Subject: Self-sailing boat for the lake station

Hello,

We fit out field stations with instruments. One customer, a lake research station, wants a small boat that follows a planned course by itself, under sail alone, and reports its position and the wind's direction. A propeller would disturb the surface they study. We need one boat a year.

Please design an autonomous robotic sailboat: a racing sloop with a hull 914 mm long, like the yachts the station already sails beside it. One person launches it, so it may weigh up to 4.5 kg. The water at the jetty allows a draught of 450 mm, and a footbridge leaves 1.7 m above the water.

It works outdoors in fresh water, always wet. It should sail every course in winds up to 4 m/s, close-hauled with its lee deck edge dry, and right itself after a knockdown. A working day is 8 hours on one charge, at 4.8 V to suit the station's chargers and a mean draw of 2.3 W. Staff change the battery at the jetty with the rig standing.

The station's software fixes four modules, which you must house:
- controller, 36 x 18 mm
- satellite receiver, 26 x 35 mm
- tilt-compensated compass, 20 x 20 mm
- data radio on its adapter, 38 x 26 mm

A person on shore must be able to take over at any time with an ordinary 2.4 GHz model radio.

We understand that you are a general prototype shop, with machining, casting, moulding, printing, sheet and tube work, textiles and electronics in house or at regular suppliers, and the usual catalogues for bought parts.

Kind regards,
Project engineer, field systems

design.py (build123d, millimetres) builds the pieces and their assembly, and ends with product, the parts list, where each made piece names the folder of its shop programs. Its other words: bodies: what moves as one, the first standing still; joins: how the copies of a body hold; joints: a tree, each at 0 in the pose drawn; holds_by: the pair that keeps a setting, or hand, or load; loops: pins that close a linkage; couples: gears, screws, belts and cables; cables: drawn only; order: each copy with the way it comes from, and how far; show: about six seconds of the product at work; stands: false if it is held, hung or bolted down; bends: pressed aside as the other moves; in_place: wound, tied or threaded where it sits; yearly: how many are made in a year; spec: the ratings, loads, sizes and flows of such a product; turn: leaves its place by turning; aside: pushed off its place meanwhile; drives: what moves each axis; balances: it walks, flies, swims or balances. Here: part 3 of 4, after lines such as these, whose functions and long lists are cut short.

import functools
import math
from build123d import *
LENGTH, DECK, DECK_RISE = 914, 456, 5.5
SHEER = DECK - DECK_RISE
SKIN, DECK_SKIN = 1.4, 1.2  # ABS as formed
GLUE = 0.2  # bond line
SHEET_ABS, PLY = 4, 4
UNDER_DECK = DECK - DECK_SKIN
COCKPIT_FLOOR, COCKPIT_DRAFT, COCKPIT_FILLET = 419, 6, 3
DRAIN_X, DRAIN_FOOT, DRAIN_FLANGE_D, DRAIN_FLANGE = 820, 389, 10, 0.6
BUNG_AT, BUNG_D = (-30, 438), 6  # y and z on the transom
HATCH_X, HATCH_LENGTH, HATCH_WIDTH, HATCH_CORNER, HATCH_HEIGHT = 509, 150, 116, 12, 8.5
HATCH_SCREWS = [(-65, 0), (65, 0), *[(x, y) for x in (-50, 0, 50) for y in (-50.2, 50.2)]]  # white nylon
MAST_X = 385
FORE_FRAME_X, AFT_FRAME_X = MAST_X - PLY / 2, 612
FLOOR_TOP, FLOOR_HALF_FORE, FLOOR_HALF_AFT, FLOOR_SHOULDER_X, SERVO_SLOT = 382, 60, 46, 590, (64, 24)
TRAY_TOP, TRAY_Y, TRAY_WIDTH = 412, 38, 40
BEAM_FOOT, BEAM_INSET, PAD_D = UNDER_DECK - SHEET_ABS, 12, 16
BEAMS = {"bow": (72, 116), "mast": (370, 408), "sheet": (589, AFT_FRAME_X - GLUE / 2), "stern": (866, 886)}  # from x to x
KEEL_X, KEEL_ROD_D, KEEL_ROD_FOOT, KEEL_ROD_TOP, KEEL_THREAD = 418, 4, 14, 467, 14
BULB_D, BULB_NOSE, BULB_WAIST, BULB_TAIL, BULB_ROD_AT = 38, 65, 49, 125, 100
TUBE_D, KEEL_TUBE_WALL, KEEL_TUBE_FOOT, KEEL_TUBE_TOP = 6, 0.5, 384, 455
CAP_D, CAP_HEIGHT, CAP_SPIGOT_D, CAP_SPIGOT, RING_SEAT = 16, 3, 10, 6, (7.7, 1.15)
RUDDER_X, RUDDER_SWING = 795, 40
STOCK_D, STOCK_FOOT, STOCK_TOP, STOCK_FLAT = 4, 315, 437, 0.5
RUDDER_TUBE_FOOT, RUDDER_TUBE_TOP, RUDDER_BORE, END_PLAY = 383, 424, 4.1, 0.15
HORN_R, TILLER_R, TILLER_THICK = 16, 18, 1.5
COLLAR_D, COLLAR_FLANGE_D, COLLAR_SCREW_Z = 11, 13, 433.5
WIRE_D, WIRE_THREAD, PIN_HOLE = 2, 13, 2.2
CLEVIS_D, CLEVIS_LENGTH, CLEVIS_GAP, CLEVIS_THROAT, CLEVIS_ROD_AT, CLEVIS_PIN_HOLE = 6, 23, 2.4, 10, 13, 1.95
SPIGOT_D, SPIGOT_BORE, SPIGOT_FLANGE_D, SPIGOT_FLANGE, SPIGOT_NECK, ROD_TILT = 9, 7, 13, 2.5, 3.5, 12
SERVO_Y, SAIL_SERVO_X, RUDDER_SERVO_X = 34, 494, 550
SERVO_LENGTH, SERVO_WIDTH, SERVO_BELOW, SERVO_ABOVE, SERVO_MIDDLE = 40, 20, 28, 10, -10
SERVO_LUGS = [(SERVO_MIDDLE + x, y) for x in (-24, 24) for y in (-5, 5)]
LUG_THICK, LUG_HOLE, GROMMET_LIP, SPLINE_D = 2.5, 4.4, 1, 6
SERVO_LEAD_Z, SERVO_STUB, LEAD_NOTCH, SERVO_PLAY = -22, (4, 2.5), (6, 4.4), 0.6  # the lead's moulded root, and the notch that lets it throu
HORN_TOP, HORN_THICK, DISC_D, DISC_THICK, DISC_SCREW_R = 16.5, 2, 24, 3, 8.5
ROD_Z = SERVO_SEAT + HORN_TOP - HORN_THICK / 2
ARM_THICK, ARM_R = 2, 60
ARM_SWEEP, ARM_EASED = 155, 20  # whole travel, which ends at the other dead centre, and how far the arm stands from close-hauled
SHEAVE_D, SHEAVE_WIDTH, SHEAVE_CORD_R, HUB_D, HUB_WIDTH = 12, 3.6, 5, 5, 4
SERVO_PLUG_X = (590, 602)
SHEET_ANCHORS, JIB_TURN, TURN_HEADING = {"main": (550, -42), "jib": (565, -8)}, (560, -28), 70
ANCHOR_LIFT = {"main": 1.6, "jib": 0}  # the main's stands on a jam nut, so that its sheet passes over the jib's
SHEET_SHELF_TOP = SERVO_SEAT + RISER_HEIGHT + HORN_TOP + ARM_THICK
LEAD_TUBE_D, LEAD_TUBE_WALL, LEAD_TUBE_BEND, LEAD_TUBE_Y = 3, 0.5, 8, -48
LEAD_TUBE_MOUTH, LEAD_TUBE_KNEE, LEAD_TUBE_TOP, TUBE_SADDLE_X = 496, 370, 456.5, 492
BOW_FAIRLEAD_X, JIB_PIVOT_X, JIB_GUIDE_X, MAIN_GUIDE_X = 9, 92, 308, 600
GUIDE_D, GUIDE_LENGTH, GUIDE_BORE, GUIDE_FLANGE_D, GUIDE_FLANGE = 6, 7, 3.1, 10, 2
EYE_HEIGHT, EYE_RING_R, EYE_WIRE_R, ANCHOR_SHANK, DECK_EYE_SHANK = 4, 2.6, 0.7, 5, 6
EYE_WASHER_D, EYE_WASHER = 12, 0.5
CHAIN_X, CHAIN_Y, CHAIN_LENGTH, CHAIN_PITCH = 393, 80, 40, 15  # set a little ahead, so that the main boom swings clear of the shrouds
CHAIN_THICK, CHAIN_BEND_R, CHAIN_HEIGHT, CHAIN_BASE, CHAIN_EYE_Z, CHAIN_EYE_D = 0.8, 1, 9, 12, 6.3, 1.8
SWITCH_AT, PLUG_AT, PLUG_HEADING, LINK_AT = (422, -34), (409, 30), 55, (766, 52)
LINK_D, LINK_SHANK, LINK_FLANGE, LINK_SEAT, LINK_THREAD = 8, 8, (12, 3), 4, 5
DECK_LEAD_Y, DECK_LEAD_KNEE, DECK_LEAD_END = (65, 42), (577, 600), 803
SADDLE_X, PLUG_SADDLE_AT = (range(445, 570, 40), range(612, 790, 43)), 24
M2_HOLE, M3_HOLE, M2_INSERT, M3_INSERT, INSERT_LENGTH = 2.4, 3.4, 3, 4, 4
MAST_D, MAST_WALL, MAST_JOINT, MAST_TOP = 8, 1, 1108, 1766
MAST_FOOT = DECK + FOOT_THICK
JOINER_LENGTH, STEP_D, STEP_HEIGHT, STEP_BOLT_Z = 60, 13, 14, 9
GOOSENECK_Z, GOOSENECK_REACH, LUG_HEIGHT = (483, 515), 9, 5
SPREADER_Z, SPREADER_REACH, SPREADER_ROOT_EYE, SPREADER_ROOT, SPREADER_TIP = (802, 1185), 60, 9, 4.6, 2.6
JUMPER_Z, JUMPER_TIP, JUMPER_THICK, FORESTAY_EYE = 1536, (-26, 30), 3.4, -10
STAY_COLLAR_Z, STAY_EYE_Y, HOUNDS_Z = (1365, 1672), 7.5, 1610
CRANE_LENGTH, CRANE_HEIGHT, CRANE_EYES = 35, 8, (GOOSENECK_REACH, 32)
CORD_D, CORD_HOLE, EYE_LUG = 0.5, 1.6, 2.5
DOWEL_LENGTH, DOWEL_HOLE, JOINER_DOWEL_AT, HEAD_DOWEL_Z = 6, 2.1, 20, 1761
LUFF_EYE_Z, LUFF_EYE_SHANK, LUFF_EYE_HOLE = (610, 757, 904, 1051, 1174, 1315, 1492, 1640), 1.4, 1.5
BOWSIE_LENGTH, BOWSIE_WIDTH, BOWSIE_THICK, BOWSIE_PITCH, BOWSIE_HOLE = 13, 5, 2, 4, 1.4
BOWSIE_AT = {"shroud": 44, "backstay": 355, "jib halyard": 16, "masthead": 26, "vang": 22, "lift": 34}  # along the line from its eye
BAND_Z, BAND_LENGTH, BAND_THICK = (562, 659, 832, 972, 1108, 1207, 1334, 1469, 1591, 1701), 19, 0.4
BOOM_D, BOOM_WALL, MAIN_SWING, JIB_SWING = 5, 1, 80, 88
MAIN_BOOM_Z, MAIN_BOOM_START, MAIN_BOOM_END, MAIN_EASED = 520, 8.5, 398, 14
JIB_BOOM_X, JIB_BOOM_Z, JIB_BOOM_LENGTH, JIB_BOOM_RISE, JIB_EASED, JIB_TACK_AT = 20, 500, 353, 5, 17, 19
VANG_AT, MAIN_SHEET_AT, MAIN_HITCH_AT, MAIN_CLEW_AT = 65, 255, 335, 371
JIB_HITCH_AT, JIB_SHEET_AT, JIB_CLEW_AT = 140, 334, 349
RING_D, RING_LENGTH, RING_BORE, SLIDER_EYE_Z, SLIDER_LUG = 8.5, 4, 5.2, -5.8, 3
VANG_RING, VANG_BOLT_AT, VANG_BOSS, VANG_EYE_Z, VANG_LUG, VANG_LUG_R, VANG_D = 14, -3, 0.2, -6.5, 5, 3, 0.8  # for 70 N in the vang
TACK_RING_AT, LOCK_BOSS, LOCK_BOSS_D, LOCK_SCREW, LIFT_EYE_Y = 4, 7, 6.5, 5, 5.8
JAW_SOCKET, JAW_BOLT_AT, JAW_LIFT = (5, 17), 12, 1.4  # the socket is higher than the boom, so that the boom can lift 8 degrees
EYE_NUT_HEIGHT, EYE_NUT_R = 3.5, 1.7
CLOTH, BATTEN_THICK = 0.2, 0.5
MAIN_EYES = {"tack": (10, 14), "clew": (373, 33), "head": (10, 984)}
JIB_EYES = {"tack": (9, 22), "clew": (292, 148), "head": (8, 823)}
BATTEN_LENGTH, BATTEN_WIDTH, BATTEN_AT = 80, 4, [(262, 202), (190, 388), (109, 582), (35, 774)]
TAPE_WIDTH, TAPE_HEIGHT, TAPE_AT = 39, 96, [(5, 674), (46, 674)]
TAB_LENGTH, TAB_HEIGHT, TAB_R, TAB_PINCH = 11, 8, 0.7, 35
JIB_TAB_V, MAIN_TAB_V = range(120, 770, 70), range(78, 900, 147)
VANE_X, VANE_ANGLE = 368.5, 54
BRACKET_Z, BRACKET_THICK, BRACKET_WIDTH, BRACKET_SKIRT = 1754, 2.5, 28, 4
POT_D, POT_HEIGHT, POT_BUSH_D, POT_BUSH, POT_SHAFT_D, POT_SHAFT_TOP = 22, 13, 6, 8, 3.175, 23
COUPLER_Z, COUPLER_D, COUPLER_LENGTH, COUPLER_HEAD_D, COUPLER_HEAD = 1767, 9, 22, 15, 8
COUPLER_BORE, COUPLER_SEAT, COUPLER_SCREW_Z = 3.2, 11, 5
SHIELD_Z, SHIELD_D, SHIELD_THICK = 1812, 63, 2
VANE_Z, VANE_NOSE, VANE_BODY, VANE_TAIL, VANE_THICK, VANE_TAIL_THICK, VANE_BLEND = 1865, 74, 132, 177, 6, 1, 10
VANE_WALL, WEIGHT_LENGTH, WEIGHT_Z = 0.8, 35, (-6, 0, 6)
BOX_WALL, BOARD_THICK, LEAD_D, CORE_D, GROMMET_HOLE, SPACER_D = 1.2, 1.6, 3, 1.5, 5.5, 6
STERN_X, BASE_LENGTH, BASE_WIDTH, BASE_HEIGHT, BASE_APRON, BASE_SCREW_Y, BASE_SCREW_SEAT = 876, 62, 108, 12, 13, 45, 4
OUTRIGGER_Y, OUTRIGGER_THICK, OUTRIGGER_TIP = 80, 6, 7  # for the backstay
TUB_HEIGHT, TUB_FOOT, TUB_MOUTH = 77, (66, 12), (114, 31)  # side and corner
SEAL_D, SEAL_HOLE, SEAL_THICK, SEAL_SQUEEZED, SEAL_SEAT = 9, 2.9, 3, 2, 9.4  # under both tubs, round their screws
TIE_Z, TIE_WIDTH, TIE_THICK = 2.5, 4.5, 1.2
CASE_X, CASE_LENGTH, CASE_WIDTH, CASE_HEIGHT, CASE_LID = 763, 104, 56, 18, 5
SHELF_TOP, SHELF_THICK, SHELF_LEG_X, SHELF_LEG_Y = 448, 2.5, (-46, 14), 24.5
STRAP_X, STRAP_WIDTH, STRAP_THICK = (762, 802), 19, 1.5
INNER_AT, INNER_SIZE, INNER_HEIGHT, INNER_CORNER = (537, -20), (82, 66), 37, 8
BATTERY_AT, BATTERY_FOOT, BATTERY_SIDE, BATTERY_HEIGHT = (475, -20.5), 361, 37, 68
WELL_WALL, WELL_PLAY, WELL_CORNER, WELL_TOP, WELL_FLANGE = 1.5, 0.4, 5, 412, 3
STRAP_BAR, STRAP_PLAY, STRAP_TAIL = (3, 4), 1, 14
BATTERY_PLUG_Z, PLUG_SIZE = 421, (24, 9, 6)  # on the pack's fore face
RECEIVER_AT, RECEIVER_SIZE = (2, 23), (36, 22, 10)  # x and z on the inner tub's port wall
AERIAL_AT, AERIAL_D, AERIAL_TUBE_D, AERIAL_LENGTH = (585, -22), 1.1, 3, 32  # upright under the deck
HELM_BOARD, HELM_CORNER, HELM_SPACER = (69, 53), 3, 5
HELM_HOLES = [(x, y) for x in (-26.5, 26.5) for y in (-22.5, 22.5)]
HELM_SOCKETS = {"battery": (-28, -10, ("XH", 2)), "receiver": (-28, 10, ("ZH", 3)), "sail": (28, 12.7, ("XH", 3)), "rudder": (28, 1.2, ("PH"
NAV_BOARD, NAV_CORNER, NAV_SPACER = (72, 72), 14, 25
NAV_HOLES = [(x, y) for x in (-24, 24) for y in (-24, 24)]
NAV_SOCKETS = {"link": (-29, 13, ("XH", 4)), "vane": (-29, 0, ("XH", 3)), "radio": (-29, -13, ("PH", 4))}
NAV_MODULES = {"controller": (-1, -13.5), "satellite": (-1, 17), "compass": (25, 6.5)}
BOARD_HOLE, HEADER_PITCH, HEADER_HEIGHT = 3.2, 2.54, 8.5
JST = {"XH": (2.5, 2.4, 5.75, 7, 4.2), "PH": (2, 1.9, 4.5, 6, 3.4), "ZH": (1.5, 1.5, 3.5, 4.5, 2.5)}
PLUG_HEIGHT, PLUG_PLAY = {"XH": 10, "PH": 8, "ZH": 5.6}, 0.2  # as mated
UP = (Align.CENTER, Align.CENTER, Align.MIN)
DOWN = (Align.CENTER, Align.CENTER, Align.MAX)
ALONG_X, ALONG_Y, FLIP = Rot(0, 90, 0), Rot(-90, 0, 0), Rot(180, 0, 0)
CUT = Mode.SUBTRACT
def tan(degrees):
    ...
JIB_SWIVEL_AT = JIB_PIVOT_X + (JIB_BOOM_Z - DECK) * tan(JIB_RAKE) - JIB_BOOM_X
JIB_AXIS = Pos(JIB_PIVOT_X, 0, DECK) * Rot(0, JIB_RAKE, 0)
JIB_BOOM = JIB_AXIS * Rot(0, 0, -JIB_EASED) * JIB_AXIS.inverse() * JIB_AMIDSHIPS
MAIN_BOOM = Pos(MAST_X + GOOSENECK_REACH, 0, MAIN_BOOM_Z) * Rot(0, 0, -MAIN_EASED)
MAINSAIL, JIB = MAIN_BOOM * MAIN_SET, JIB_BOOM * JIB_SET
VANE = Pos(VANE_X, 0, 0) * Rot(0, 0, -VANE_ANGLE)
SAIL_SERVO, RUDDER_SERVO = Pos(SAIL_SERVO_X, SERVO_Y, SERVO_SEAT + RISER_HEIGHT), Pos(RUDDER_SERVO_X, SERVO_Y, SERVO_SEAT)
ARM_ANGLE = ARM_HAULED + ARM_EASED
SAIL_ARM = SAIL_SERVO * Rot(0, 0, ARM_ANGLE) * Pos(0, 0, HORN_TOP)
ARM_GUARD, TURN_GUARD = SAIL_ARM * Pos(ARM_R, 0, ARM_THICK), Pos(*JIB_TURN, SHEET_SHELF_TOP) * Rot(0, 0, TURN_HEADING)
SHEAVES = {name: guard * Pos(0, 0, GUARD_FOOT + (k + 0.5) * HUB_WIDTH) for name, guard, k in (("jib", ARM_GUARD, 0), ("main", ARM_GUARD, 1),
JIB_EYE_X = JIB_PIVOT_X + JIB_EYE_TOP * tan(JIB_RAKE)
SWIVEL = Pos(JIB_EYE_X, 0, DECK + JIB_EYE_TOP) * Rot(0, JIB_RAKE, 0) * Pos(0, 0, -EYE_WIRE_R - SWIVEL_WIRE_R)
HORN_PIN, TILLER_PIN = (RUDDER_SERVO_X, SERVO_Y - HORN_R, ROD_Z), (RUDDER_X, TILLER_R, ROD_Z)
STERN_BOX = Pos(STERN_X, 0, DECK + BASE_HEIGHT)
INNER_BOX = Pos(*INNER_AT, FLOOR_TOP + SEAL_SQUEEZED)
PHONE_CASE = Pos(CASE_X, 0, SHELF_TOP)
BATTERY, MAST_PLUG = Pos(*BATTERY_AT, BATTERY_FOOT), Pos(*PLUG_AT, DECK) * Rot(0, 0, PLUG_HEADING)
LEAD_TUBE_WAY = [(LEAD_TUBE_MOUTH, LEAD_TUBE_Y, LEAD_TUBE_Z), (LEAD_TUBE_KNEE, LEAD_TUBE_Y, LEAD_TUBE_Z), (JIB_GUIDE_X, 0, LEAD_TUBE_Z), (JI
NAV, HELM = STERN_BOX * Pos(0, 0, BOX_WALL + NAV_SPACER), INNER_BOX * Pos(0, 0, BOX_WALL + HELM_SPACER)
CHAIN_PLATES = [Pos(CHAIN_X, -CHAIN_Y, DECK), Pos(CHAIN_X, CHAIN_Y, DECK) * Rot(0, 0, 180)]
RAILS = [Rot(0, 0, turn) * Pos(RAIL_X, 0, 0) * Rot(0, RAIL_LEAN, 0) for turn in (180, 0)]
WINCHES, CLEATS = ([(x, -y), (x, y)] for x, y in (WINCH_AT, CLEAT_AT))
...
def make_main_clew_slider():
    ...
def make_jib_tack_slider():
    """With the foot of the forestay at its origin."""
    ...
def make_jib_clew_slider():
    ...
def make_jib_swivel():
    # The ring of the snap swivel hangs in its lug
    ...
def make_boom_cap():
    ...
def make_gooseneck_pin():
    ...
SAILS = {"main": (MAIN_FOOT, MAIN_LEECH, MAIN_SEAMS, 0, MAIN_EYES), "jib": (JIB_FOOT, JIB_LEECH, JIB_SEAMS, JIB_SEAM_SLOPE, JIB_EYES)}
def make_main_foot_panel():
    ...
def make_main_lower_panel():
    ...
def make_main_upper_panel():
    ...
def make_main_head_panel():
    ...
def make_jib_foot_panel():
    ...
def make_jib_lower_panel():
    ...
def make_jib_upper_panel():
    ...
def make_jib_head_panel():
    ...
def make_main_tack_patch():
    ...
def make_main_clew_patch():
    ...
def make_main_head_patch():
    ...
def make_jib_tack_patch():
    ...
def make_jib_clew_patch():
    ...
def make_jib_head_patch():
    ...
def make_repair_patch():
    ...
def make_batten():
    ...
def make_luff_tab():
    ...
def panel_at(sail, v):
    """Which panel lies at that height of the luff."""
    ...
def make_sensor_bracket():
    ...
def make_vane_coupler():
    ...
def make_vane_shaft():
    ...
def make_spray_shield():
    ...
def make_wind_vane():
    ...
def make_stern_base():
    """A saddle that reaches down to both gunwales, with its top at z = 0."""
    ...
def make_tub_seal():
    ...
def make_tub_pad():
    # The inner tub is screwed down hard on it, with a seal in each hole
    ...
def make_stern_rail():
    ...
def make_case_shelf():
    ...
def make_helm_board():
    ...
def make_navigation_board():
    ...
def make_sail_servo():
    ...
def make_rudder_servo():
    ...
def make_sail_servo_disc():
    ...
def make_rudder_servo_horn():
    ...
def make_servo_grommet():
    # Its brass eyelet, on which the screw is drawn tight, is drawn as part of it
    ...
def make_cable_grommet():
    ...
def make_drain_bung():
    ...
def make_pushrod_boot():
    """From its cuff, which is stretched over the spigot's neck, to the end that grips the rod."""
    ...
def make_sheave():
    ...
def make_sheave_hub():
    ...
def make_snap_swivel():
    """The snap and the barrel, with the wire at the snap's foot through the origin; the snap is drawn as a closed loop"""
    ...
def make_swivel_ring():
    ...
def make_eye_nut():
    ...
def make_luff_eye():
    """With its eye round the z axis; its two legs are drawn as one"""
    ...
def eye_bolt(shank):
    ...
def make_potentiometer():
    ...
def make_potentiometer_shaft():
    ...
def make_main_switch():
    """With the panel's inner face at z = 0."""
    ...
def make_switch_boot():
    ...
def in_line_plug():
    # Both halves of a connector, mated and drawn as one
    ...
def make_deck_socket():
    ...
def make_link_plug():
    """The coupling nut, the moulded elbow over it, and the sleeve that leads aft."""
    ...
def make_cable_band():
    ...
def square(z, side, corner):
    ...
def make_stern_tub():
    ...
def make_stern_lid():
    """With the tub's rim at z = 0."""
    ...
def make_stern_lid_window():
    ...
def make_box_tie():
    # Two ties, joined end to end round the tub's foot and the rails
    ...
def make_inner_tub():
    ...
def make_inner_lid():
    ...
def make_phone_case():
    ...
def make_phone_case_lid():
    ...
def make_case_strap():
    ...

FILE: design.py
def make_battery_strap():
    """Over the pack, and round the well's bar on each side."""
    (bar, bar_height), t = STRAP_BAR, STRAP_THICK
    low = WELL_TOP - BATTERY_FOOT - bar_height - t
    with BuildPart() as part:
        with BuildSketch(Plane.YZ):
            with Locations((0, low)):
                Rectangle(BATTERY_SIDE + 2 * t, BATTERY_HEIGHT + t - low, align=(Align.CENTER, Align.MIN))
                Rectangle(BATTERY_SIDE + 2 * (bar + 2 * t), STRAP_TAIL, align=(Align.CENTER, Align.MIN))
                Rectangle(BATTERY_SIDE, BATTERY_HEIGHT - low, align=(Align.CENTER, Align.MIN), mode=CUT)
            with Locations((0, low + t)):
                with GridLocations(BATTERY_SIDE + 2 * t + bar, 0, 2, 1):
                    Rectangle(bar, bar_height, align=(Align.CENTER, Align.MIN), mode=CUT)
        extrude(amount=STRAP_WIDTH / 2, both=True)
    return part.part


def make_battery_pack():
    with BuildPart() as part:
        extrude(square(0, BATTERY_SIDE, BATTERY_SIDE / 4), amount=BATTERY_HEIGHT)
        chamfer(part.edges().group_by(Axis.Z)[0], 1)
    return part.part


def make_receiver():
    with BuildPart() as part:
        Box(*RECEIVER_SIZE, align=UP)
        chamfer(part.edges().group_by(Axis.Z)[-1], 1)
    return part.part


def module(size, headers, chip):
    """A breakout board on its socket strips (x, y, pins), with its largest part (x, y, length, width, height)."""
    with BuildPart() as part:
        with Locations((0, 0, HEADER_HEIGHT)):
            Box(*size, BOARD_THICK, align=UP)
        for x, y, pins in headers:
            with Locations((x, y)):
                Box(pins * HEADER_PITCH, HEADER_PITCH - 0.1, HEADER_HEIGHT, align=UP)
        with Locations((*chip[:2], HEADER_HEIGHT + BOARD_THICK)):
            Box(*chip[2:], align=UP)
    return part.part


MODULE_HEADERS = {"controller": [(0, -7.62, 14), (0, 7.62, 14)], "satellite": [(0, -15, 9)], "compass": [(0, -8, 4)]}


def make_navigation_controller():
    return module((36, 18), MODULE_HEADERS["controller"], (3, 0, 10, 10, 1.5))


def make_satellite_receiver():
    return module((26, 35), MODULE_HEADERS["satellite"], (0, 3, 16, 16, 5))


def make_compass():
    return module((20, 20), MODULE_HEADERS["compass"], (0, 1, 9, 9, 2))


RADIO_SIZE = (38, 26)


def make_data_radio():
    # The 24 x 28 module, with two rows of ten pins at 2 mm, on its adapter
    with BuildPart() as part:
        Box(*RADIO_SIZE, BOARD_THICK, align=UP)
        with Locations((-4, -11), (-4, 11)):
            Box(20, 2, 7, align=UP)
        with Locations((-4, 0, 7)):
            Box(28, 24, 2.8, align=UP)
        with Locations((RADIO_SIZE[0] / 2 - 3.5, 0, 0)):
            Box(7, 12, 8, align=UP)
    return part.part


def socket(series, pins):
    """A keyed JST socket, with its plug in it."""
    pitch, ends, width, height, plug_width = JST[series]
    with BuildPart() as part:
        Box(width, pitch * pins + ends, height, align=UP)
        Box(plug_width, pitch * pins + ends - PLUG_PLAY, PLUG_HEIGHT[series], align=UP)
    return part.part


def make_battery_socket():
    return socket(*HELM_SOCKETS["battery"][2])


def make_receiver_socket():
    return socket(*HELM_SOCKETS["receiver"][2])


def make_rudder_socket():
    return socket(*HELM_SOCKETS["rudder"][2])


def make_radio_socket():
    return socket(*NAV_SOCKETS["radio"][2])


def make_three_way_socket():
    return socket("XH", 3)


def make_four_way_socket():
    return socket("XH", 4)


# ======== Standard parts

def pan_screw(d, length, head_d, head, pointed=False):
    r, tip = d / 2, 0.8 * d if pointed else 0.12 * d
    with BuildPart() as part:
        add(revolved([(0, -length), (0.2 if pointed else r - tip, -length), (r, tip - length), (r, 0), (head_d / 2, 0), (head_d / 2, 0.45 * head), (0.3 * head_d, head), (0, head)]))
        for turn in (0, 90):
            with Locations(Pos(0, 0, head) * Rot(0, 0, turn)):
                Box(d, 0.25 * d, 0.6 * head, align=DOWN, mode=CUT)
    return part.part


def nut(d, flats, height, insert=0):
    with BuildPart() as part:
        with BuildSketch():
            RegularPolygon(flats / 2, 6, major_radius=False)
        extrude(amount=height)
        if insert:
            Cylinder(0.47 * flats, height + insert, align=UP)
        cross_hole(Pos(), d, 30)
    return part.part


def washer(hole, d, thick):
    return tube(d, thick, (d - hole) / 2)


def set_screw(length, d=3):
    with BuildPart() as part:
        Cylinder(d / 2, length, align=DOWN)
        with BuildSketch():
            RegularPolygon(d / 4, 6, major_radius=False)
        extrude(amount=-1.2, mode=CUT)
    return part.part


def heat_set_insert(d):
    with BuildPart() as part:
        Cylinder((d + 1) / 2, INSERT_LENGTH, align=DOWN)
        cross_hole(Pos(), d)
    return part.part


def make_o_ring():
    with BuildPart() as part:
        Torus(2.75, 0.75)
    return part.part


# ======== Standing rigging

def mast(x, y, z):
    return (MAST_X + x, y, z)


def adjustable(eye, grip, kind, *run):
    """The place of a bowsie, and the way of its line: from the knot round an eye whose hole lies along y, zigzag through the bowsie, and on."""
    toward = run[0][1] if isinstance(run[0][0], str) else run[0]
    along, face = (Vector(toward) - eye.position).normalized(), BOWSIE_THICK / 2 + 0.6
    bowsie = Location(Plane(eye.position + along * BOWSIE_AT[kind], x_dir=Vector(way(eye, 0, 1, 0)).cross(along), z_dir=along))
    loop = [point(bowsie, 0, BOWSIE_THICK / 2, -BOWSIE_PITCH), point(bowsie, 0, -face, -BOWSIE_PITCH), point(eye, 0, -grip, 0), point(eye, 0, grip, 0)]
    return bowsie, [*loop, *[point(bowsie, 0, s * face, k * BOWSIE_PITCH) for s, k in ((1, 0), (-1, 0), (-1, 1), (1, 1))], *run]


def shrouds(side):
    """Cap, lower and intermediate shroud of one side, each from its eye in the chain plate up."""
    low, high = SPREADER_Z
    tip, root = side * SPREADER_REACH, side * SPREADER_ROOT_EYE
    runs = [[mast(0, tip, low), mast(0, tip, high), mast(0, root, JUMPER_Z - JUMPER_THICK / 2)], [mast(0, root, low - SPREADER_ROOT / 2)], [mast(0, tip, low), mast(0, root, high - SPREADER_ROOT / 2)]]
    return [adjustable(Pos(CHAIN_X + k * CHAIN_PITCH, side * (CHAIN_Y - CHAIN_THICK / 2), DECK + CHAIN_EYE_Z + 0.4), 1.3, "shroud", *run) for k, run in zip((-1, 0, 1), runs)]


def over_crane(side, *run):
    """A line that comes up through the crane's fore hole, and is set up at the upper stay collar."""
    eye, top = Pos(mast(0, side * (STAY_EYE_Y + LUG_GRIP), STAY_COLLAR_Z[1] - LUG_UNDER)), MAST_TOP + CRANE_HEIGHT + 0.9
    return adjustable(eye, LUG_GRIP, "masthead", mast(GOOSENECK_REACH, side * 3, top), mast(GOOSENECK_REACH, run[0][1], top), *run)


LUG_GRIP, LUG_UNDER, ACROSS = 1.4, EYE_LUG / 2 + 0.8, Rot(0, 0, 90)
FORESTAY_HEAD = mast(FORESTAY_EYE, 0, JUMPER_Z - JUMPER_THICK / 2)
EYE_NUT = Pos(mast(GOOSENECK_REACH, 0, GOOSENECK_Z[1] + LUG_HEIGHT / 2))
OUTRIGGER = STERN_BOX * Pos((BASE_LENGTH - OUTRIGGER_THICK) / 2, OUTRIGGER_Y, -OUTRIGGER_TIP / 2) * ACROSS
# Shrouds, backstay, jib halyard, luff line, main halyard, vang and topping lift, each with the body that carries its bowsie
LINES = [
    *[("hull", *shroud) for side in (-1, 1) for shroud in shrouds(side)],
    ("hull", *adjustable(OUTRIGGER, OUTRIGGER_THICK / 2 + 1.8, "backstay", mast(CRANE_EYES[1], 0, MAST_TOP + 2.6))),
    ("hull", *adjustable(Pos(mast(FORESTAY_EYE - LUG_GRIP, 0, HOUNDS_Z + LUG_UNDER)) * ACROSS, LUG_GRIP, "jib halyard",
                         mast(FORESTAY_EYE, 0, JUMPER_Z - JUMPER_THICK), ("jib boom", point(JIB * on_sail(*JIB_EYES["head"]), 0, 0, 10)))),
    ("hull", *over_crane(1, point(EYE_NUT, 0, 0, EYE_NUT_HEIGHT + EYE_NUT_R + 1.5))),
    ("hull", *over_crane(-1, mast(GOOSENECK_REACH, -0.5, MAST_TOP - 1), ("main boom", point(MAINSAIL * on_sail(*MAIN_EYES["head"]), 0, 0, 8)))),
    ("main boom", *adjustable(MAIN_BOOM * Pos(VANG_AT, 0, VANG_EYE_Z), VANG_LUG / 2 + 2.2, "vang", point(MAIN_BOOM, VANG_EYE[0] + 3, 0, VANG_EYE[2]))),
    ("jib boom", *adjustable(JIB_BOOM * Pos(JIB_CLEW_AT, LIFT_EYE_Y + LUG_GRIP, -LUG_UNDER), LUG_GRIP, "lift", ("hull", FORESTAY_HEAD))),
]
SERVO_GROMMETS = [servo * Pos(*at, LUG_THICK) for servo in (SAIL_SERVO, RUDDER_SERVO) for at in SERVO_LUGS]
# Each anchor's ring faces the sail servo with its edge
ANCHORS = {name: Pos(x, y, SHEET_SHELF_TOP + ANCHOR_LIFT[name]) * Rot(0, 0, math.degrees(math.atan2(x - SAIL_SERVO_X, SERVO_Y - y))) for name, (x, y) in SHEET_ANCHORS.items()}
SADDLES = [place * Pos(-SHEET_ABS / 2, 0, 0) * Location(Plane.YZ) for place in (
    Pos(TUBE_SADDLE_X, LEAD_TUBE_Y, SHEET_SHELF_TOP), MAST_PLUG * Pos(PLUG_SADDLE_AT, 0, 0), *[Pos(x, y, DECK) for y, row in zip(DECK_LEAD_Y, SADDLE_X) for x in row])]
BATTERY_PLUG = BATTERY * Pos(-BATTERY_SIDE / 2, 0, BATTERY_PLUG_Z - BATTERY_FOOT) * Rot(0, -90, 0) * ACROSS
RECEIVER = INNER_BOX * Pos(RECEIVER_AT[0], BOX_WALL - INNER_SIZE[1] / 2, RECEIVER_AT[1]) * ALONG_Y
AERIAL = Pos(*AERIAL_AT, UNDER_DECK - GLUE - AERIAL_LENGTH)
LOCKS = [MAIN_BOOM * Pos(MAIN_CLEW_AT, 0, 0), JIB_BOOM * Pos(JIB_TACK_AT + TACK_RING_AT, 0, 0), JIB_BOOM * Pos(JIB_CLEW_AT, 0, 0)]
ENTRIES = [*[INNER_BOX * e for e in INNER_ENTRIES.values()], *[STERN_BOX * e for e in STERN_ENTRIES.values()], PHONE_CASE * CASE_ENTRY]
SOCKETS = {**{("helm", k): (HELM * Pos(x, y, BOARD_THICK), kind) for k, (x, y, kind) in HELM_SOCKETS.items()}, **{("nav", k): (NAV * Pos(x, y, BOARD_THICK), kind) for k, (x, y, kind) in NAV_SOCKETS.items()}}
GOOSENECK = Pos(MAST_X + GOOSENECK_REACH, 0, 0)
KEEL, RUDDER, HATCH = Pos(KEEL_X, 0, 0), Pos(RUDDER_X, 0, 0), Pos(HATCH_X, 0, DECK)
ROD_ENTRY = point(on_cockpit_wall(TILLER_R))
CLEVISES = [Pos(HORN_PIN), Pos(TILLER_PIN) * Rot(0, 0, 180)]
RADIO = PHONE_CASE * Pos(20, -9, BOX_WALL)

if __name__ == "__main__":
    guide, slider, cap, clevis, plug = make_sheet_guide(), make_boom_slider(), make_boom_cap(), make_clevis(), in_line_plug()
    chain_plate, winch, cleat, rail, bowsie, band = make_chain_plate(), make_winch(), make_cleat(), make_stern_rail(), make_bowsie(), make_cable_band()
    spreader, stay_collar, luff_eye, dowel, backing_pad = make_spreader(), make_stay_collar(), make_luff_eye(), tube(2, DOWEL_LENGTH), make_backing_pad()
    sheave, hub, guard, small_insert, slider_screw = make_sheave(), make_sheave_hub(), make_sheave_guard(), heat_set_insert(2), set_screw(LOCK_SCREW, 2)
    batten, repair_patch, luff_tab, case_strap = make_batten(), make_repair_patch(), make_luff_tab(), make_case_strap()
    servo_grommet, cable_grommet, three_way, four_way = make_servo_grommet(), make_cable_grommet(), make_three_way_socket(), make_four_way_socket()
    m2_nut, m3_nut, m2_short, m2_long, m3_screw = nut(2, 4, 1.6), nut(3, 5.5, 2.4), pan_screw(2, 6, 4, 1.6), pan_screw(2, 16, 4, 1.6), pan_screw(3, 10, 5.6, 2.4)
    m2_lock_nut, m3_short, m2_middle, deck_screw = nut(2, 4, 1.6, 0.6), pan_screw(3, 8, 5.6, 2.4), pan_screw(2, 12, 4, 1.6), pan_screw(2, 8, 4, 1.6)
    helm_screw, nav_screw = pan_screw(3, 20, 5.6, 2.4), pan_screw(2.9, 38, 5.5, 2.4, True)
    helm_spacer, nav_spacer, clevis_pin, insert, seal_washer = washer(3.2, SPACER_D, HELM_SPACER), washer(3.2, SPACER_D, NAV_SPACER), tube(2, 6), heat_set_insert(3), washer(3.2, 7, 0.5)
    vane_weight, tub_seal, saddle, anchor, riser_screw = tube(4, WEIGHT_LENGTH), make_tub_seal(), make_lead_saddle(), eye_bolt(ANCHOR_SHANK), pan_screw(2, 20, 4, 1.6)
    assembly = Compound(children=[
        make_hull_shell(),  # Hull shell-1
        make_deck(),  # Deck-1
        Pos(0, 0, SHEER - SHEET_ABS) * make_inwale(),  # Inwale-1
        Location(Plane.YZ.offset(FORE_FRAME_X)) * make_mast_frame(),  # Mast frame-1
        Location(Plane.YZ.offset(AFT_FRAME_X)) * make_aft_frame(),  # Aft frame-1
        Pos(0, 0, FLOOR_TOP - PLY) * make_floor(),  # Floor-1
        Pos(0, 0, TRAY_TOP - PLY) * make_servo_tray(),  # Servo tray-1
        Pos(SAIL_SERVO_X, SERVO_Y, TRAY_TOP) * make_servo_riser(),  # Servo riser-1
        Pos(0, 0, SHEET_SHELF_TOP - SHEET_ABS) * make_sheet_shelf(),  # Sheet shelf-1
        *[Pos(*at, SHEET_SHELF_TOP - SHEET_ABS) * FLIP * small_insert for at in SHEET_ANCHORS.values()],  # Anchor insert
        TURN_GUARD * Pos(0, 0, -SHEET_ABS) * FLIP * insert,  # Sheave insert-1
        make_lead_tube(),  # Lead tube-1
        *[place * saddle for place in SADDLES],  # Lead saddle
        Pos(0, 0, BEAM_FOOT) * make_bow_beam(),  # Bow beam-1
        Pos(0, 0, BEAM_FOOT) * make_mast_beam(),  # Mast beam-1
        Pos(0, 0, BEAM_FOOT) * make_sheet_beam(),  # Sheet beam-1
        Pos(0, 0, BEAM_FOOT) * make_stern_beam(),  # Stern beam-1
        *[Pos(*at, BEAM_FOOT) * backing_pad for at in CLEATS],  # Backing pad
        *[Pos(*at, BEAM_FOOT) * FLIP * small_insert for at in DECK_INSERTS],  # Deck insert
        *[Pos(*at, BEAM_FOOT) * FLIP * insert for at in BASE_SCREWS],  # Beam insert
        make_tube_block(),  # Tube block-1
        HATCH * make_hatch_coaming(),  # Hatch coaming-1
        HATCH * Pos(0, 0, SHEET_ABS) * make_hatch_gasket(),  # Hatch gasket-1
        HATCH * make_hatch_cover(),  # Hatch cover-1
        *[HATCH * Pos(*at, SHEET_ABS) * insert for at in HATCH_SCREWS],  # Hatch insert
        *[HATCH * Pos(*at, HATCH_HEIGHT) * seal_washer for at in HATCH_SCREWS],  # Hatch washer
        *[HATCH * Pos(*at, HATCH_HEIGHT + 0.5) * m3_short for at in HATCH_SCREWS],  # Hatch screw
        Pos(DRAIN_X, 0, COCKPIT_FLOOR) * make_cockpit_drain(),  # Cockpit drain-1
        on_transom(*BUNG_AT) * make_drain_bung(),  # Drain bung-1
        KEEL * make_keel_trunk(),  # Keel trunk-1
        KEEL * Pos(0, 0, KEEL_TUBE_FOOT) * make_keel_tube(),  # Keel tube-1
        KEEL * Pos(0, 0, DECK) * make_keel_cap(),  # Keel cap-1
        KEEL * make_keel_fin(),  # Keel fin-1
        KEEL * Pos(0, 0, KEEL_ROD_FOOT) * make_keel_rod(),  # Keel rod-1
        KEEL * Pos(0, 0, BULB_D / 2) * make_ballast_bulb(),  # Ballast bulb-1
        KEEL * Pos(0, 0, DECK + CAP_HEIGHT - RING_SEAT[1] / 2) * make_o_ring(),  # Keel O-ring-1
        KEEL * Pos(0, 0, DECK + CAP_HEIGHT) * washer(4.3, 9, 0.8),  # Keel washer-1
        KEEL * Pos(0, 0, DECK + CAP_HEIGHT + 0.8) * nut(4, 7, 3.2, 1.8),  # Keel nut-1
        RUDDER * make_rudder_blade(),  # Rudder blade-1
        RUDDER * Pos(0, 0, STOCK_FOOT) * make_rudder_stock(),  # Rudder stock-1
        RUDDER * Pos(0, 0, RUDDER_TUBE_FOOT) * make_rudder_tube(),  # Rudder tube-1
        RUDDER * Pos(0, 0, COCKPIT_FLOOR) * make_tube_doubler(),  # Tube doubler-1
        RUDDER * Pos(0, 0, TILLER_FOOT) * make_tiller_collar(),  # Tiller collar-1
        RUDDER * Pos(0, 0, ROD_Z - TILLER_THICK / 2) * Rot(0, 0, 90) * make_tiller_arm(),  # Tiller arm-1
        RUDDER * Pos(STOCK_FLAT - STOCK_D / 2 - 4, 0, COLLAR_SCREW_Z) * Rot(0, -90, 0) * set_screw(4),  # Tiller screw-1
        Pos(HORN_PIN) * Pos(CLEVIS_ROD_AT, 0, 0) * ALONG_X * make_pushrod(),  # Pushrod-1
        *[place * clevis for place in CLEVISES],  # Clevis
        *[place * Pos(0, 0, -CLEVIS_D / 2) * clevis_pin for place in CLEVISES],  # Clevis pin
        CLEVISES[1] * Pos(CLEVIS_LENGTH, 0, 0) * ALONG_X * m2_nut,  # Clevis nut-1
        Pos(ROD_ENTRY) * ALONG_X * make_boot_spigot(),  # Boot spigot-1
        Pos(ROD_ENTRY) * Pos(SPIGOT_FLANGE, 0, 0) * ALONG_X * make_pushrod_boot(),  # Pushrod boot-1
        SAIL_SERVO * make_sail_servo(),  # Sail servo-1
        SAIL_SERVO * Rot(0, 0, ARM_ANGLE) * make_sail_servo_disc(),  # Sail servo disc-1
        RUDDER_SERVO * make_rudder_servo(),  # Rudder servo-1
        RUDDER_SERVO * Rot(0, 0, -90) * make_rudder_servo_horn(),  # Rudder servo horn-1
        *[place * servo_grommet for place in SERVO_GROMMETS],  # Servo grommet
        *[SAIL_SERVO * Pos(*at, LUG_THICK + GROMMET_LIP) * riser_screw for at in SERVO_LUGS],  # Riser screw
        *[RUDDER_SERVO * Pos(*at, LUG_THICK + GROMMET_LIP) * m2_middle for at in SERVO_LUGS],  # Servo screw
        *[Pos(*point(place)[:2], TRAY_TOP - PLY) * FLIP * m2_nut for place in SERVO_GROMMETS],  # Servo nut
        SAIL_ARM * make_sail_arm(),  # Sail arm-1
        *[SAIL_ARM * Pos(x, 0, ARM_THICK) * m2_short for x in (-DISC_SCREW_R, DISC_SCREW_R)],  # Arm screw
        *[Pos(x, SERVO_Y, TRAY_TOP) * ACROSS * plug for x in SERVO_PLUG_X],  # Servo plug
        *[place * guard for place in (ARM_GUARD, TURN_GUARD)],  # Sheave guard
        *[place * sheave for place in SHEAVES.values()],  # Sheave
        *[place * hub for place in SHEAVES.values()],  # Sheave hub
        SHEAVES["main"] * Pos(0, 0, HUB_WIDTH / 2) * pan_screw(3, 16, 5.6, 2.4),  # Sheave bolt-1
        ARM_GUARD * Pos(0, 0, -ARM_THICK) * FLIP * nut(3, 5.5, 2.4, 1.6),  # Sheave nut-1
        SHEAVES["turn"] * Pos(0, 0, HUB_WIDTH / 2) * m3_short,  # Sheave screw-1
        Pos(JIB_EYE_X, 0, DECK) * washer(PIN_HOLE, EYE_WASHER_D, EYE_WASHER),  # Eye washer-1
        Pos(JIB_EYE_X, 0, DECK + EYE_WASHER) * eye_bolt(DECK_EYE_SHANK),  # Deck eye-1
        *[place * anchor for place in ANCHORS.values()],  # Eye bolt
        ANCHORS["main"] * FLIP * m2_nut,  # Anchor nut-1
        *[Pos(x, 0, DECK) * guide for x in (JIB_GUIDE_X, MAIN_GUIDE_X)],  # Sheet guide
        *[place * chain_plate for place in CHAIN_PLATES],  # Chain plate
        *[Pos(*at, DECK) * winch for at in WINCHES],  # Winch
        *[Pos(*at, DECK) * cleat for at in CLEATS],  # Cleat
        Pos(BOW_FAIRLEAD_X, 0, SHEER + DECK_SKIN) * make_bow_fairlead(),  # Bow fairlead-1
        Pos(MAST_X, 0, DECK) * make_mast_step(),  # Mast step-1
        *[Pos(x, y, DECK + seat) * deck_screw for x, y, seat in SHORT_DECK_SCREWS],  # Deck screw
        *[Pos(x, y, DECK + seat) * m2_long for x, y, seat in WINCH_SCREWS],  # Winch screw
        Pos(*SWITCH_AT, UNDER_DECK) * make_main_switch(),  # Main switch-1
        Pos(*SWITCH_AT, DECK) * make_switch_boot(),  # Switch boot-1
        MAST_PLUG * plug,  # Mast plug-1
        Pos(*LINK_AT, DECK) * make_deck_socket(),  # Deck socket-1
        Pos(*LINK_AT, DECK) * make_link_plug(),  # Link plug-1
        Pos(*LINK_AT, UNDER_DECK) * FLIP * nut(LINK_D, 11, 3),  # Socket nut-1
        Pos(mast(0, 0, MAST_FOOT)) * make_lower_mast(),  # Lower mast-1
        Pos(mast(0, 0, MAST_JOINT)) * make_upper_mast(),  # Upper mast-1
        Pos(mast(0, 0, MAST_JOINT - JOINER_LENGTH / 2)) * make_mast_joiner(),  # Mast joiner-1
        Pos(mast(0, -STEP_D / 2 - 0.3, DECK + STEP_BOLT_Z)) * Rot(90, 0, 0) * m2_long,  # Step bolt-1
        Pos(mast(0, STEP_D / 2 + 0.3, DECK + STEP_BOLT_Z)) * ALONG_Y * m2_lock_nut,  # Step nut-1
        Pos(mast(0, 0, GOOSENECK_MIDDLE)) * make_gooseneck_collar(),  # Gooseneck collar-1
        *[Pos(mast(0, 0, z)) * spreader for z in SPREADER_Z],  # Spreader
        *[Pos(mast(0, 0, z)) * stay_collar for z in STAY_COLLAR_Z],  # Stay collar
        Pos(mast(0, 0, JUMPER_Z)) * make_jumper_strut(),  # Jumper strut-1

        Pos(mast(0, 0, HOUNDS_Z)) * make_hounds_collar(),  # Hounds collar-1
        Pos(mast(0, 0, MAST_TOP)) * make_masthead_crane(),  # Masthead crane-1
        *[Pos(mast(0, 0, z)) * band for z in BAND_Z],  # Cable band
        *[Pos(MAST_X, 0, 0) * on_mast(z, reach - DOWEL_LENGTH, turn) * dowel for z, reach, turn in DOWELS],  # Mast dowel
        *[GOOSENECK * Pos(0, 0, z) * luff_eye for z in LUFF_EYE_Z],  # Luff eye
        *[place * bowsie for _, place, _ in LINES],  # Bowsie
        GOOSENECK * Pos(0, 0, GOOSENECK_Z[0] - LUG_HEIGHT / 2) * FLIP * make_gooseneck_pin(),  # Gooseneck pin-1
        EYE_NUT * make_eye_nut(),  # Gooseneck nut-1
        SWIVEL * make_snap_swivel(),  # Snap swivel-1
        SWIVEL * Rot(0, 0, -JIB_EASED) * make_swivel_ring(),  # Swivel ring-1
        MAIN_BOOM * make_boom_jaw(),  # Boom jaw-1
        MAIN_BOOM * Pos(JAW_BOLT_AT, -RING_D / 2, 0) * Rot(90, 0, 0) * m2_middle,  # Jaw bolt-1
        MAIN_BOOM * Pos(JAW_BOLT_AT, RING_D / 2, 0) * ALONG_Y * m2_lock_nut,  # Jaw nut-1
        MAIN_BOOM * Pos(VANG_AT, 0, 0) * make_vang_fitting(),  # Vang fitting-1
        MAIN_BOOM * Pos(BOOM_BOLTS[1], -RING_D / 2 - VANG_BOSS, 0) * Rot(90, 0, 0) * m2_middle,  # Vang bolt-1
        MAIN_BOOM * Pos(BOOM_BOLTS[1], RING_D / 2 + VANG_BOSS, 0) * ALONG_Y * m2_lock_nut,  # Vang nut-1
        MAIN_BOOM * Pos(MAIN_BOOM_START, 0, 0) * ALONG_X * make_main_boom(),  # Main boom-1
        JIB_BOOM * ALONG_X * make_jib_boom(),  # Jib boom-1
        *[MAIN_BOOM * Pos(at, 0, 0) * slider for at in (MAIN_SHEET_AT, MAIN_HITCH_AT)],  # Boom slider
        *[JIB_BOOM * Pos(at, 0, 0) * slider for at in (JIB_HITCH_AT, JIB_SHEET_AT)],  # Boom slider
        MAIN_BOOM * Pos(MAIN_CLEW_AT, 0, 0) * make_main_clew_slider(),  # Main clew slider-1
        JIB_BOOM * Pos(JIB_TACK_AT, 0, 0) * make_jib_tack_slider(),  # Jib tack slider-1
        JIB_BOOM * Pos(JIB_CLEW_AT, 0, 0) * make_jib_clew_slider(),  # Jib clew slider-1
        *[place * Pos(0, 0, -LOCK_BOSS) * FLIP * small_insert for place in LOCKS],  # Slider insert
        *[place * Pos(0, 0, -BOOM_D / 2 - LOCK_SCREW) * FLIP * slider_screw for place in LOCKS],  # Slider screw
        JIB_BOOM * Pos(JIB_SWIVEL_AT, 0, 0) * make_jib_swivel(),  # Jib swivel-1
        *[place * ALONG_X * cap for place in (MAIN_BOOM * Pos(MAIN_BOOM_END, 0, 0), JIB_BOOM * Pos(JIB_BOOM_LENGTH, 0, 0), JIB_BOOM * Rot(0, 0, 180))],  # Boom cap
        MAINSAIL * make_main_foot_panel(),  # Main foot panel-1
        MAINSAIL * make_main_lower_panel(),  # Main lower panel-1
        MAINSAIL * make_main_upper_panel(),  # Main upper panel-1
        MAINSAIL * make_main_head_panel(),  # Main head panel-1
        MAINSAIL * make_main_tack_patch(),  # Main tack patch-1
        MAINSAIL * make_main_clew_patch(),  # Main clew patch-1
        MAINSAIL * make_main_head_patch(),  # Main head patch-1
        *[MAINSAIL * on_sail(*at) * repair_patch for at in TAPE_AT],  # Repair patch
        *[MAINSAIL * on_sail(*at, k % 2 - 1) * Pos(0, CLOTH - BATTEN_THICK, 0) * batten for k, at in enumerate(BATTEN_AT)],  # Batten
        JIB * make_jib_foot_panel(),  # Jib foot panel-1
        JIB * make_jib_lower_panel(),  # Jib lower panel-1
        JIB * make_jib_upper_panel(),  # Jib upper panel-1
        JIB * make_jib_head_panel(),  # Jib head panel-1
        JIB * make_jib_tack_patch(),  # Jib tack patch-1
        JIB * make_jib_clew_patch(),  # Jib clew patch-1
        JIB * make_jib_head_patch(),  # Jib head patch-1
        *[MAINSAIL * on_sail(TAB_LENGTH / 2, v, panel_at("main", v) % 2 - 1) * Pos(-TAB_LENGTH / 2, 0, 0) * luff_tab for v in MAIN_TAB_V],  # Luff tab
        *[JIB * on_sail(TAB_LENGTH / 2, v, panel_at("jib", v) % 2 - 1) * Pos(-TAB_LENGTH / 2, 0, 0) * luff_tab for v in JIB_TAB_V],  # Luff tab
        Pos(mast(0, 0, BRACKET_Z)) * make_sensor_bracket(),  # Sensor bracket-1
        Pos(VANE_X, 0, BRACKET_Z) * make_potentiometer(),  # Vane potentiometer-1
        Pos(VANE_X, 0, BRACKET_Z + BRACKET_THICK) * nut(POT_BUSH_D, 9, 2),  # Bush nut-1
        VANE * Pos(0, 0, BRACKET_Z) * make_potentiometer_shaft(),  # Potentiometer shaft-1
        VANE * Pos(0, 0, COUPLER_Z) * make_vane_coupler(),  # Vane coupler-1
        VANE * Pos(-POT_SHAFT_D / 2 - 3, 0, COUPLER_Z + COUPLER_SCREW_Z) * Rot(0, -90, 0) * set_screw(3),  # Set screw-1
        VANE * Pos(0, 0, COUPLER_Z + COUPLER_SEAT) * make_vane_shaft(),  # Vane shaft-1
        VANE * Pos(0, 0, SHIELD_Z) * make_spray_shield(),  # Spray shield-1
        VANE * Pos(0, 0, VANE_Z) * make_wind_vane(),  # Wind vane-1
        *[VANE * Pos(-VANE_NOSE, 0, VANE_Z + z) * ALONG_X * vane_weight for z in WEIGHT_Z],  # Vane weight
        STERN_BOX * make_stern_base(),  # Stern base-1
        *[Pos(*at, DECK + BASE_SCREW_SEAT) * m3_screw for at in BASE_SCREWS],  # Base screw
        *[STERN_BOX * place * rail for place in RAILS],  # Stern rail
        *[box * Pos(*at, -SEAL_SQUEEZED) * tub_seal for box, holes in ((STERN_BOX, NAV_HOLES), (INNER_BOX, HELM_HOLES)) for at in holes],  # Tub seal
        STERN_BOX * make_stern_tub(),  # Stern tub-1
        STERN_BOX * Pos(0, 0, TUB_HEIGHT) * make_stern_lid(),  # Stern lid-1
        STERN_BOX * Pos(0, 0, TUB_HEIGHT) * make_stern_lid_window(),  # Stern lid window-1
        STERN_BOX * Pos(0, 0, TIE_Z) * make_box_tie(),  # Box tie-1
        NAV * make_navigation_board(),  # Navigation board-1
        *[NAV * Pos(*at, -NAV_SPACER) * nav_spacer for at in NAV_HOLES],  # Long spacer
        *[NAV * Pos(*at, BOARD_THICK) * nav_screw for at in NAV_HOLES],  # Long board screw
        NAV * Pos(*NAV_MODULES["controller"], BOARD_THICK) * make_navigation_controller(),  # Navigation controller-1
        NAV * Pos(*NAV_MODULES["satellite"], BOARD_THICK) * make_satellite_receiver(),  # Satellite receiver-1
        NAV * Pos(*NAV_MODULES["compass"], BOARD_THICK) * make_compass(),  # Compass-1
        Pos(*INNER_AT, FLOOR_TOP) * make_tub_pad(),  # Tub pad-1
        INNER_BOX * make_inner_tub(),  # Inner tub-1
        INNER_BOX * Pos(0, 0, INNER_HEIGHT + BOX_WALL) * FLIP * make_inner_lid(),  # Inner lid-1
        HELM * make_helm_board(),  # Helm board-1
        *[HELM * Pos(*at, -HELM_SPACER) * helm_spacer for at in HELM_HOLES],  # Short spacer
        *[HELM * Pos(*at, BOARD_THICK) * helm_screw for at in HELM_HOLES],  # Short board screw
        *[INNER_BOX * Pos(*at, -SEAL_SQUEEZED - PLY) * FLIP * m3_nut for at in HELM_HOLES],  # Floor nut
        SOCKETS["helm", "battery"][0] * make_battery_socket(),  # Battery socket-1
        SOCKETS["helm", "receiver"][0] * make_receiver_socket(),  # Receiver socket-1
        SOCKETS["helm", "rudder"][0] * make_rudder_socket(),  # Rudder socket-1
        SOCKETS["nav", "radio"][0] * make_radio_socket(),  # Radio socket-1
        *[place * three_way for place, kind in SOCKETS.values() if kind == ("XH", 3)],  # Three-way socket
        *[place * four_way for place, kind in SOCKETS.values() if kind == ("XH", 4)],  # Four-way socket
        *[place * cable_grommet for place in ENTRIES],  # Cable grommet
        BATTERY * make_battery_well(),  # Battery well-1
        BATTERY * make_battery_pack(),  # Battery pack-1
        BATTERY * make_battery_strap(),  # Battery strap-1
        BATTERY_PLUG * plug,  # Battery plug-1
        RECEIVER * make_receiver(),  # Radio receiver-1
        AERIAL * tube(AERIAL_TUBE_D, AERIAL_LENGTH, 0.6),  # Aerial tube-1
        PHONE_CASE * make_case_shelf(),  # Case shelf-1
        PHONE_CASE * make_phone_case(),  # Phone case-1
        PHONE_CASE * Pos(0, 0, CASE_HEIGHT) * FLIP * make_phone_case_lid(),  # Phone case lid-1
        RADIO * make_data_radio(),  # Data radio-1
        *[Pos(x, 0, SHELF_TOP - SHELF_THICK) * case_strap for x in STRAP_X],  # Case strap
    ])


# ======== The product

def copies(name, count, first=1):
    return [f"{name}-{k}" for k in range(first, first + count)]


def one(*names):
    return [f"{name}-1" for name in names]


def made(material, finish, *names, **more):
    return {name: {"folder": name.lower().replace(" ", "_"), "material": material, "finish": finish, **more} for name in names}


def bought(what, material, finish, grams, **more):
    return {"bought": what, "material": material, "finish": finish, "grams": grams, **more}


def standard(what, finish="stainless steel"):
    return {"bought": what, "finish": finish, **({"material": "stainless steel 316"} if finish == "stainless steel" else {})}


def thread(male, d, pitch, start, end):
    return {"male": male, "d": d, "pitch": pitch, "from": start, "to": end}


def joined(how, piece, *others):
    return [[piece, other, how] for other in others]


def put(names, direction, travel):
    return {"put": names if isinstance(names, list) else [names], "from": direction, "travel": travel}


def lead(d, finish, *stops, body="hull", bend=None):
    """A cable or cord over straight runs, with its corners rounded; a stop is a point, or a body and a point."""
    bodies, points = zip(*[(s[0], Vector(s[1])) if isinstance(s[0], str) else (body, Vector(s)) for s in stops])
    runs = [(b - a).normalized() for a, b in zip(points, points[1:])]
    through = [[bodies[0], tuple(points[0]), tuple(runs[0])]]
    for k in range(1, len(points) - 1):
        room = min((points[k] - points[j]).length * (0.95 if j in (0, len(points) - 1) else 0.48) for j in (k - 1, k + 1))
        back = min(max((bend or 3.5 * d) * tan(runs[k - 1].get_angle(runs[k]) / 2), d), room)
        through += [[bodies[k], tuple(points[k] - runs[k - 1] * back), tuple(runs[k - 1])], [bodies[k], tuple(points[k] + runs[k] * back), tuple(runs[k])]]
    return {"d": d, "finish": finish, "through": through + [[bodies[-1], tuple(points[-1]), tuple(runs[-1])]]}


def abreast(stops, radius, turn):
    """The way of one core in a bundle, at a distance and an angle from the bundle's middle."""
    points = [Vector(stop) for stop in stops]
    runs = [(b - a).normalized() for a, b in zip(points, points[1:])]
    aside = (Plane((0, 0, 0), z_dir=runs[0]).x_dir * radius).rotate(Axis((0, 0, 0), runs[0]), turn)
    moved = [points[0] + aside]
    for at, before, after in zip(points[1:], runs, [*runs[1:], runs[-1]]):
        mitre = aside - before * aside.dot(before + after) / before.dot(before + after)
        aside = mitre - after * mitre.dot(after)
        moved.append(at + mitre)
    return [tuple(at) for at in moved]


def loom(d, colours, *stops):
    """Cores that lie together in a bundle of that diameter."""
    share = math.sin(math.pi / len(colours))
    core = d * share / (1 + share)
    return [lead(round(core - 0.05, 1), f"{colour} rubber", *abreast(stops, (d - core) / 2, 360 * k / len(colours)), bend=3.5 * d) for k, colour in enumerate(colours)]


def cord(*stops, d=CORD_D, **more):
    return lead(d, "light grey plastic", *stops, **more)


def plug_top(box, name):
    place, (series, pins) = SOCKETS[box, name]
    return point(place, 0, 0, PLUG_HEIGHT[series])


def into(box, name, outside):
    """The way of a lead from outside a box, through its grommet and down to its plug."""
    entry = INNER_BOX * INNER_ENTRIES[name] if box == "helm" else STERN_BOX * STERN_ENTRIES[name]
    plug, outward = Vector(plug_top(box, name)), Vector(way(entry, 0, 0, 1))
    level = Vector(outward.X, outward.Y)
    return [point(entry, 0, 0, outside), point(entry, 0, 0, (plug - entry.position).dot(level) / outward.dot(level)), tuple(plug)]


def round_sheave(body, name, before, after):
    """Stops that take a sheet from one point, counterclockwise round a sheave, to another."""
    centre = SHEAVES[name].position
    start, end = (math.atan2(v.Y, v.X) + s * math.acos(SHEAVE_CORD_R / math.hypot(v.X, v.Y)) for v, s in ((Vector(before) - centre, 1), (Vector(after) - centre, -1)))
    step = (end - start) % math.tau / 4
    return [(body, tuple(centre + Vector(math.cos(a), math.sin(a)) * SHEAVE_CORD_R / math.cos(step / 2))) for a in (start + (k + 0.5) * step for k in range(4))]


def servo_leads(servo, name, x, *under_tray):
    """From a servo round the tray's edge to its plug, and from there to the helm board."""
    ends = [(x, SERVO_Y + side * PLUG_SIZE[0] / 2, TRAY_TOP + PLUG_SIZE[2] / 2) for side in (1, -1)]
    return [*loom(LEAD_D, SERVO_CORES, point(servo, SERVO_MIDDLE + SERVO_LENGTH / 2 + SERVO_STUB[1], 0, SERVO_LEAD_Z), *under_tray, (x, 70, 395), (x, 70, ends[0][2]), ends[0]),
            *loom(LEAD_D, SERVO_CORES, ends[1], *into("helm", name, x - INNER_AT[0] - INNER_SIZE[0] / 2))]


def through_lead_tube():
    """Stops that take the jib sheet along the middle of its tube, from the mouth to the deck."""
    mouth, knee, foot, top = (Vector(at) for at in LEAD_TUBE_WAY)
    return [tuple(at) for at in (mouth + Vector(1, 0, 0), knee, *[foot + (end - foot).normalized() * LEAD_TUBE_BEND * (1 - tan(22.5)) for end in (knee, top)])]


def beam_at(x, y):
    """The beam or pad under that place of the deck."""
    return next((f"{name.title()} beam-1" for name, (fore, aft) in BEAMS.items() if fore < x < aft), f"Backing pad-{1 + (y > 0)}")


def slider_eye(boom, at):
    return point(boom, at, 0, SLIDER_EYE_Z - 2)


ABOVE, BELOW, FORE, AFT, PORT, STARBOARD = (0, 0, 1), (0, 0, -1), (-1, 0, 0), (1, 0, 0), (0, -1, 0), (0, 1, 0)
WHITE, BLACK, ALLOY, STEEL = "white plastic", "black plastic", "aluminium", "stainless steel"
SAIL_SERVO_UNIT = "waterproof sail servo 40 x 20, 4.8 V, 2.7 N m, 550:1, 180 degrees, steel gears, ball bearings, with potentiometer and tapped disc"
RUDDER_SERVO_UNIT = "waterproof standard servo 40 x 20, 4.8 V, 0.4 N m, 250:1, with potentiometer and horn"
POT_UNIT = "endless potentiometer 10 kohm, 22 mm, ball bearings"
STERN_UNIT, INNER_UNIT = "food container 0.5 l with sealing lid", "food container 0.2 l with sealing lid"
CASE_UNIT, SWITCH_UNIT = "waterproof phone case 104 x 56", "sealed toggle switch 6 A with boot nut"
SHEAVE_UNIT, SWIVEL_UNIT = "ball-bearing sheave 3 x 12 x 4, stainless", "ball-bearing snap swivel 33 mm, 300 N, stainless"
LINK_UNIT = "M8 panel socket with its screwed right-angle plug, 4 poles, keyed, 3 A, IP67"
PANELS = {sail: [f"{sail.title()} {k} panel" for k in ("foot", "lower", "upper", "head")] for sail in SAILS}
PATCHES = {sail: [f"{sail.title()} {k} patch" for k in ("tack", "clew", "head")] for sail in SAILS}
LUFF_TABS = {"main": copies("Luff tab", len(MAIN_TAB_V)), "jib": copies("Luff tab", len(JIB_TAB_V), len(MAIN_TAB_V) + 1)}
BATTENS, REPAIRS, BANDS = copies("Batten", len(BATTEN_AT)), copies("Repair patch", len(TAPE_AT)), copies("Cable band", len(BAND_Z))
HATCH_INSERTS, LUFF_EYES, MAST_DOWELS = copies("Hatch insert", len(HATCH_SCREWS)), copies("Luff eye", len(LUFF_EYE_Z)), copies("Mast dowel", len(DOWELS))
BACKING = [*[f"{name.title()} beam-1" for name in BEAMS], *copies("Backing pad", 2)]
UNDER_DECK_INSERTS = [*copies("Deck insert", len(DECK_INSERTS)), *copies("Beam insert", len(BASE_SCREWS))]
DECK_SADDLES, SHELF_INSERTS = copies("Lead saddle", len(SADDLES) - 1, 2), [*copies("Anchor insert", len(ANCHORS)), "Sheave insert-1"]
ON_HELM_BOARD = one("Battery socket", "Receiver socket", "Rudder socket", "Three-way socket", "Four-way socket")
ON_NAV_BOARD = ["Three-way socket-2", "Four-way socket-2", *one("Radio socket", "Navigation controller", "Satellite receiver", "Compass")]
CORNER_SLIDERS = one("Main clew slider", "Jib tack slider", "Jib clew slider")
MAIN_WAY, JIB_WAY, OUT_OF_TRANSOM = way(MAIN_BOOM, 1, 0, 0), way(JIB_BOOM, 1, 0, 0), way(on_transom(0, SHEER), 0, 0, 1)
JIB_UP, VANE_FORE = way(JIB_AXIS, 0, 0, 1), way(VANE, -1, 0, 0)
KNOTS, UNDER_MAIN_GUIDE = {name: point(eye, 0, EYE_RING_R + EYE_WIRE_R, EYE_HEIGHT) for name, eye in ANCHORS.items()}, (MAIN_GUIDE_X, 0, DECK - GUIDE_LENGTH - 2)
JIB_TURN_STOPS = round_sheave("hull", "turn", LEAD_TUBE_WAY[0], point(SHEAVES["jib"]))[::-1]
MAIN_RATIO, JIB_RATIO = ((eased - swing) / (ARM_SWEEP - ARM_EASED) for eased, swing in ((MAIN_EASED, MAIN_SWING), (JIB_EASED, JIB_SWING)))
SERVO_CORES, VANE_CORES, SERIAL_CORES = ("brown", "red", "orange"), ("black", "red", "white"), ("black", "red", "yellow", "white")
# The battery's two cores, red and black: out of the pack into its plug, on from the plug, and into the inner tub
PACK_LEADS = [[point(BATTERY_PLUG, reach, side * CORE_D / 2, PLUG_SIZE[2] / 2 - back) for reach, back in ((BATTERY_SIDE / 2 - 0.6, 9), (BATTERY_SIDE / 2 + 6, 9), (BATTERY_SIDE / 2 + 6, 0), (PLUG_SIZE[0] / 2, 0))] for side in (-1, 1)]
BATTERY_LEADS = [[point(BATTERY_PLUG, -reach, side * CORE_D / 2, PLUG_SIZE[2] / 2) for reach in (PLUG_SIZE[0] / 2, far)] for side, far in ((-1, 32), (1, 42))]
INLET_LEADS = [[(x + side * CORE_D / 2, y, z) for x, y, z in into("helm", "battery", reach)] for side, reach in ((1, 13), (-1, 9.5))]
# Along the deck from the mast's plug
DECK_LEAD = [(x, y, DECK + LEAD_D / 2) for x, y in (point(MAST_PLUG, PLUG_SIZE[0] / 2, 0, 0)[:2], (PLUG_AT[0] + (DECK_LEAD_Y[0] - PLUG_AT[1]) / tan(PLUG_HEADING), DECK_LEAD_Y[0]),
                                                   *zip(DECK_LEAD_KNEE, DECK_LEAD_Y), (DECK_LEAD_END, DECK_LEAD_Y[1]))]
HORN_SWING = round(math.degrees(math.asin(TILLER_R / HORN_R * math.sin(math.radians(RUDDER_SWING)))))


def against(direction):
    return tuple(-v for v in direction)


def sail_seams(sail, tab_v):
    panels, patches = one(*PANELS[sail]), one(*PATCHES[sail])
    return [*[[a, b, "sew"] for a, b in zip(panels, panels[1:])], *[[patch, panels[k], "glue"] for patch, k in zip(patches, (0, 0, 3))],
            *[[tab, panels[panel_at(sail, v)], "glue"] for tab, v in zip(LUFF_TABS[sail], tab_v)]]


def sail_steps(sail, boom, cloth, *trim):
    panels, port = one(*PANELS[sail]), way(boom, 0, -1, 0)
    return {"group": sail, "steps": [{"put": panels[:1]}, put(panels[1], against(port), 30), put(panels[2], port, 30), put(panels[3], against(port), 30),
                                     put([*one(*PATCHES[sail]), *trim], port, 30), put(LUFF_TABS[sail], way(cloth * on_sail(TAB_LENGTH / 2, 0), -1, 0, 0), 15)]}


product = {
    "name": "Autonomous robotic sailboat",
    "yearly": 1,
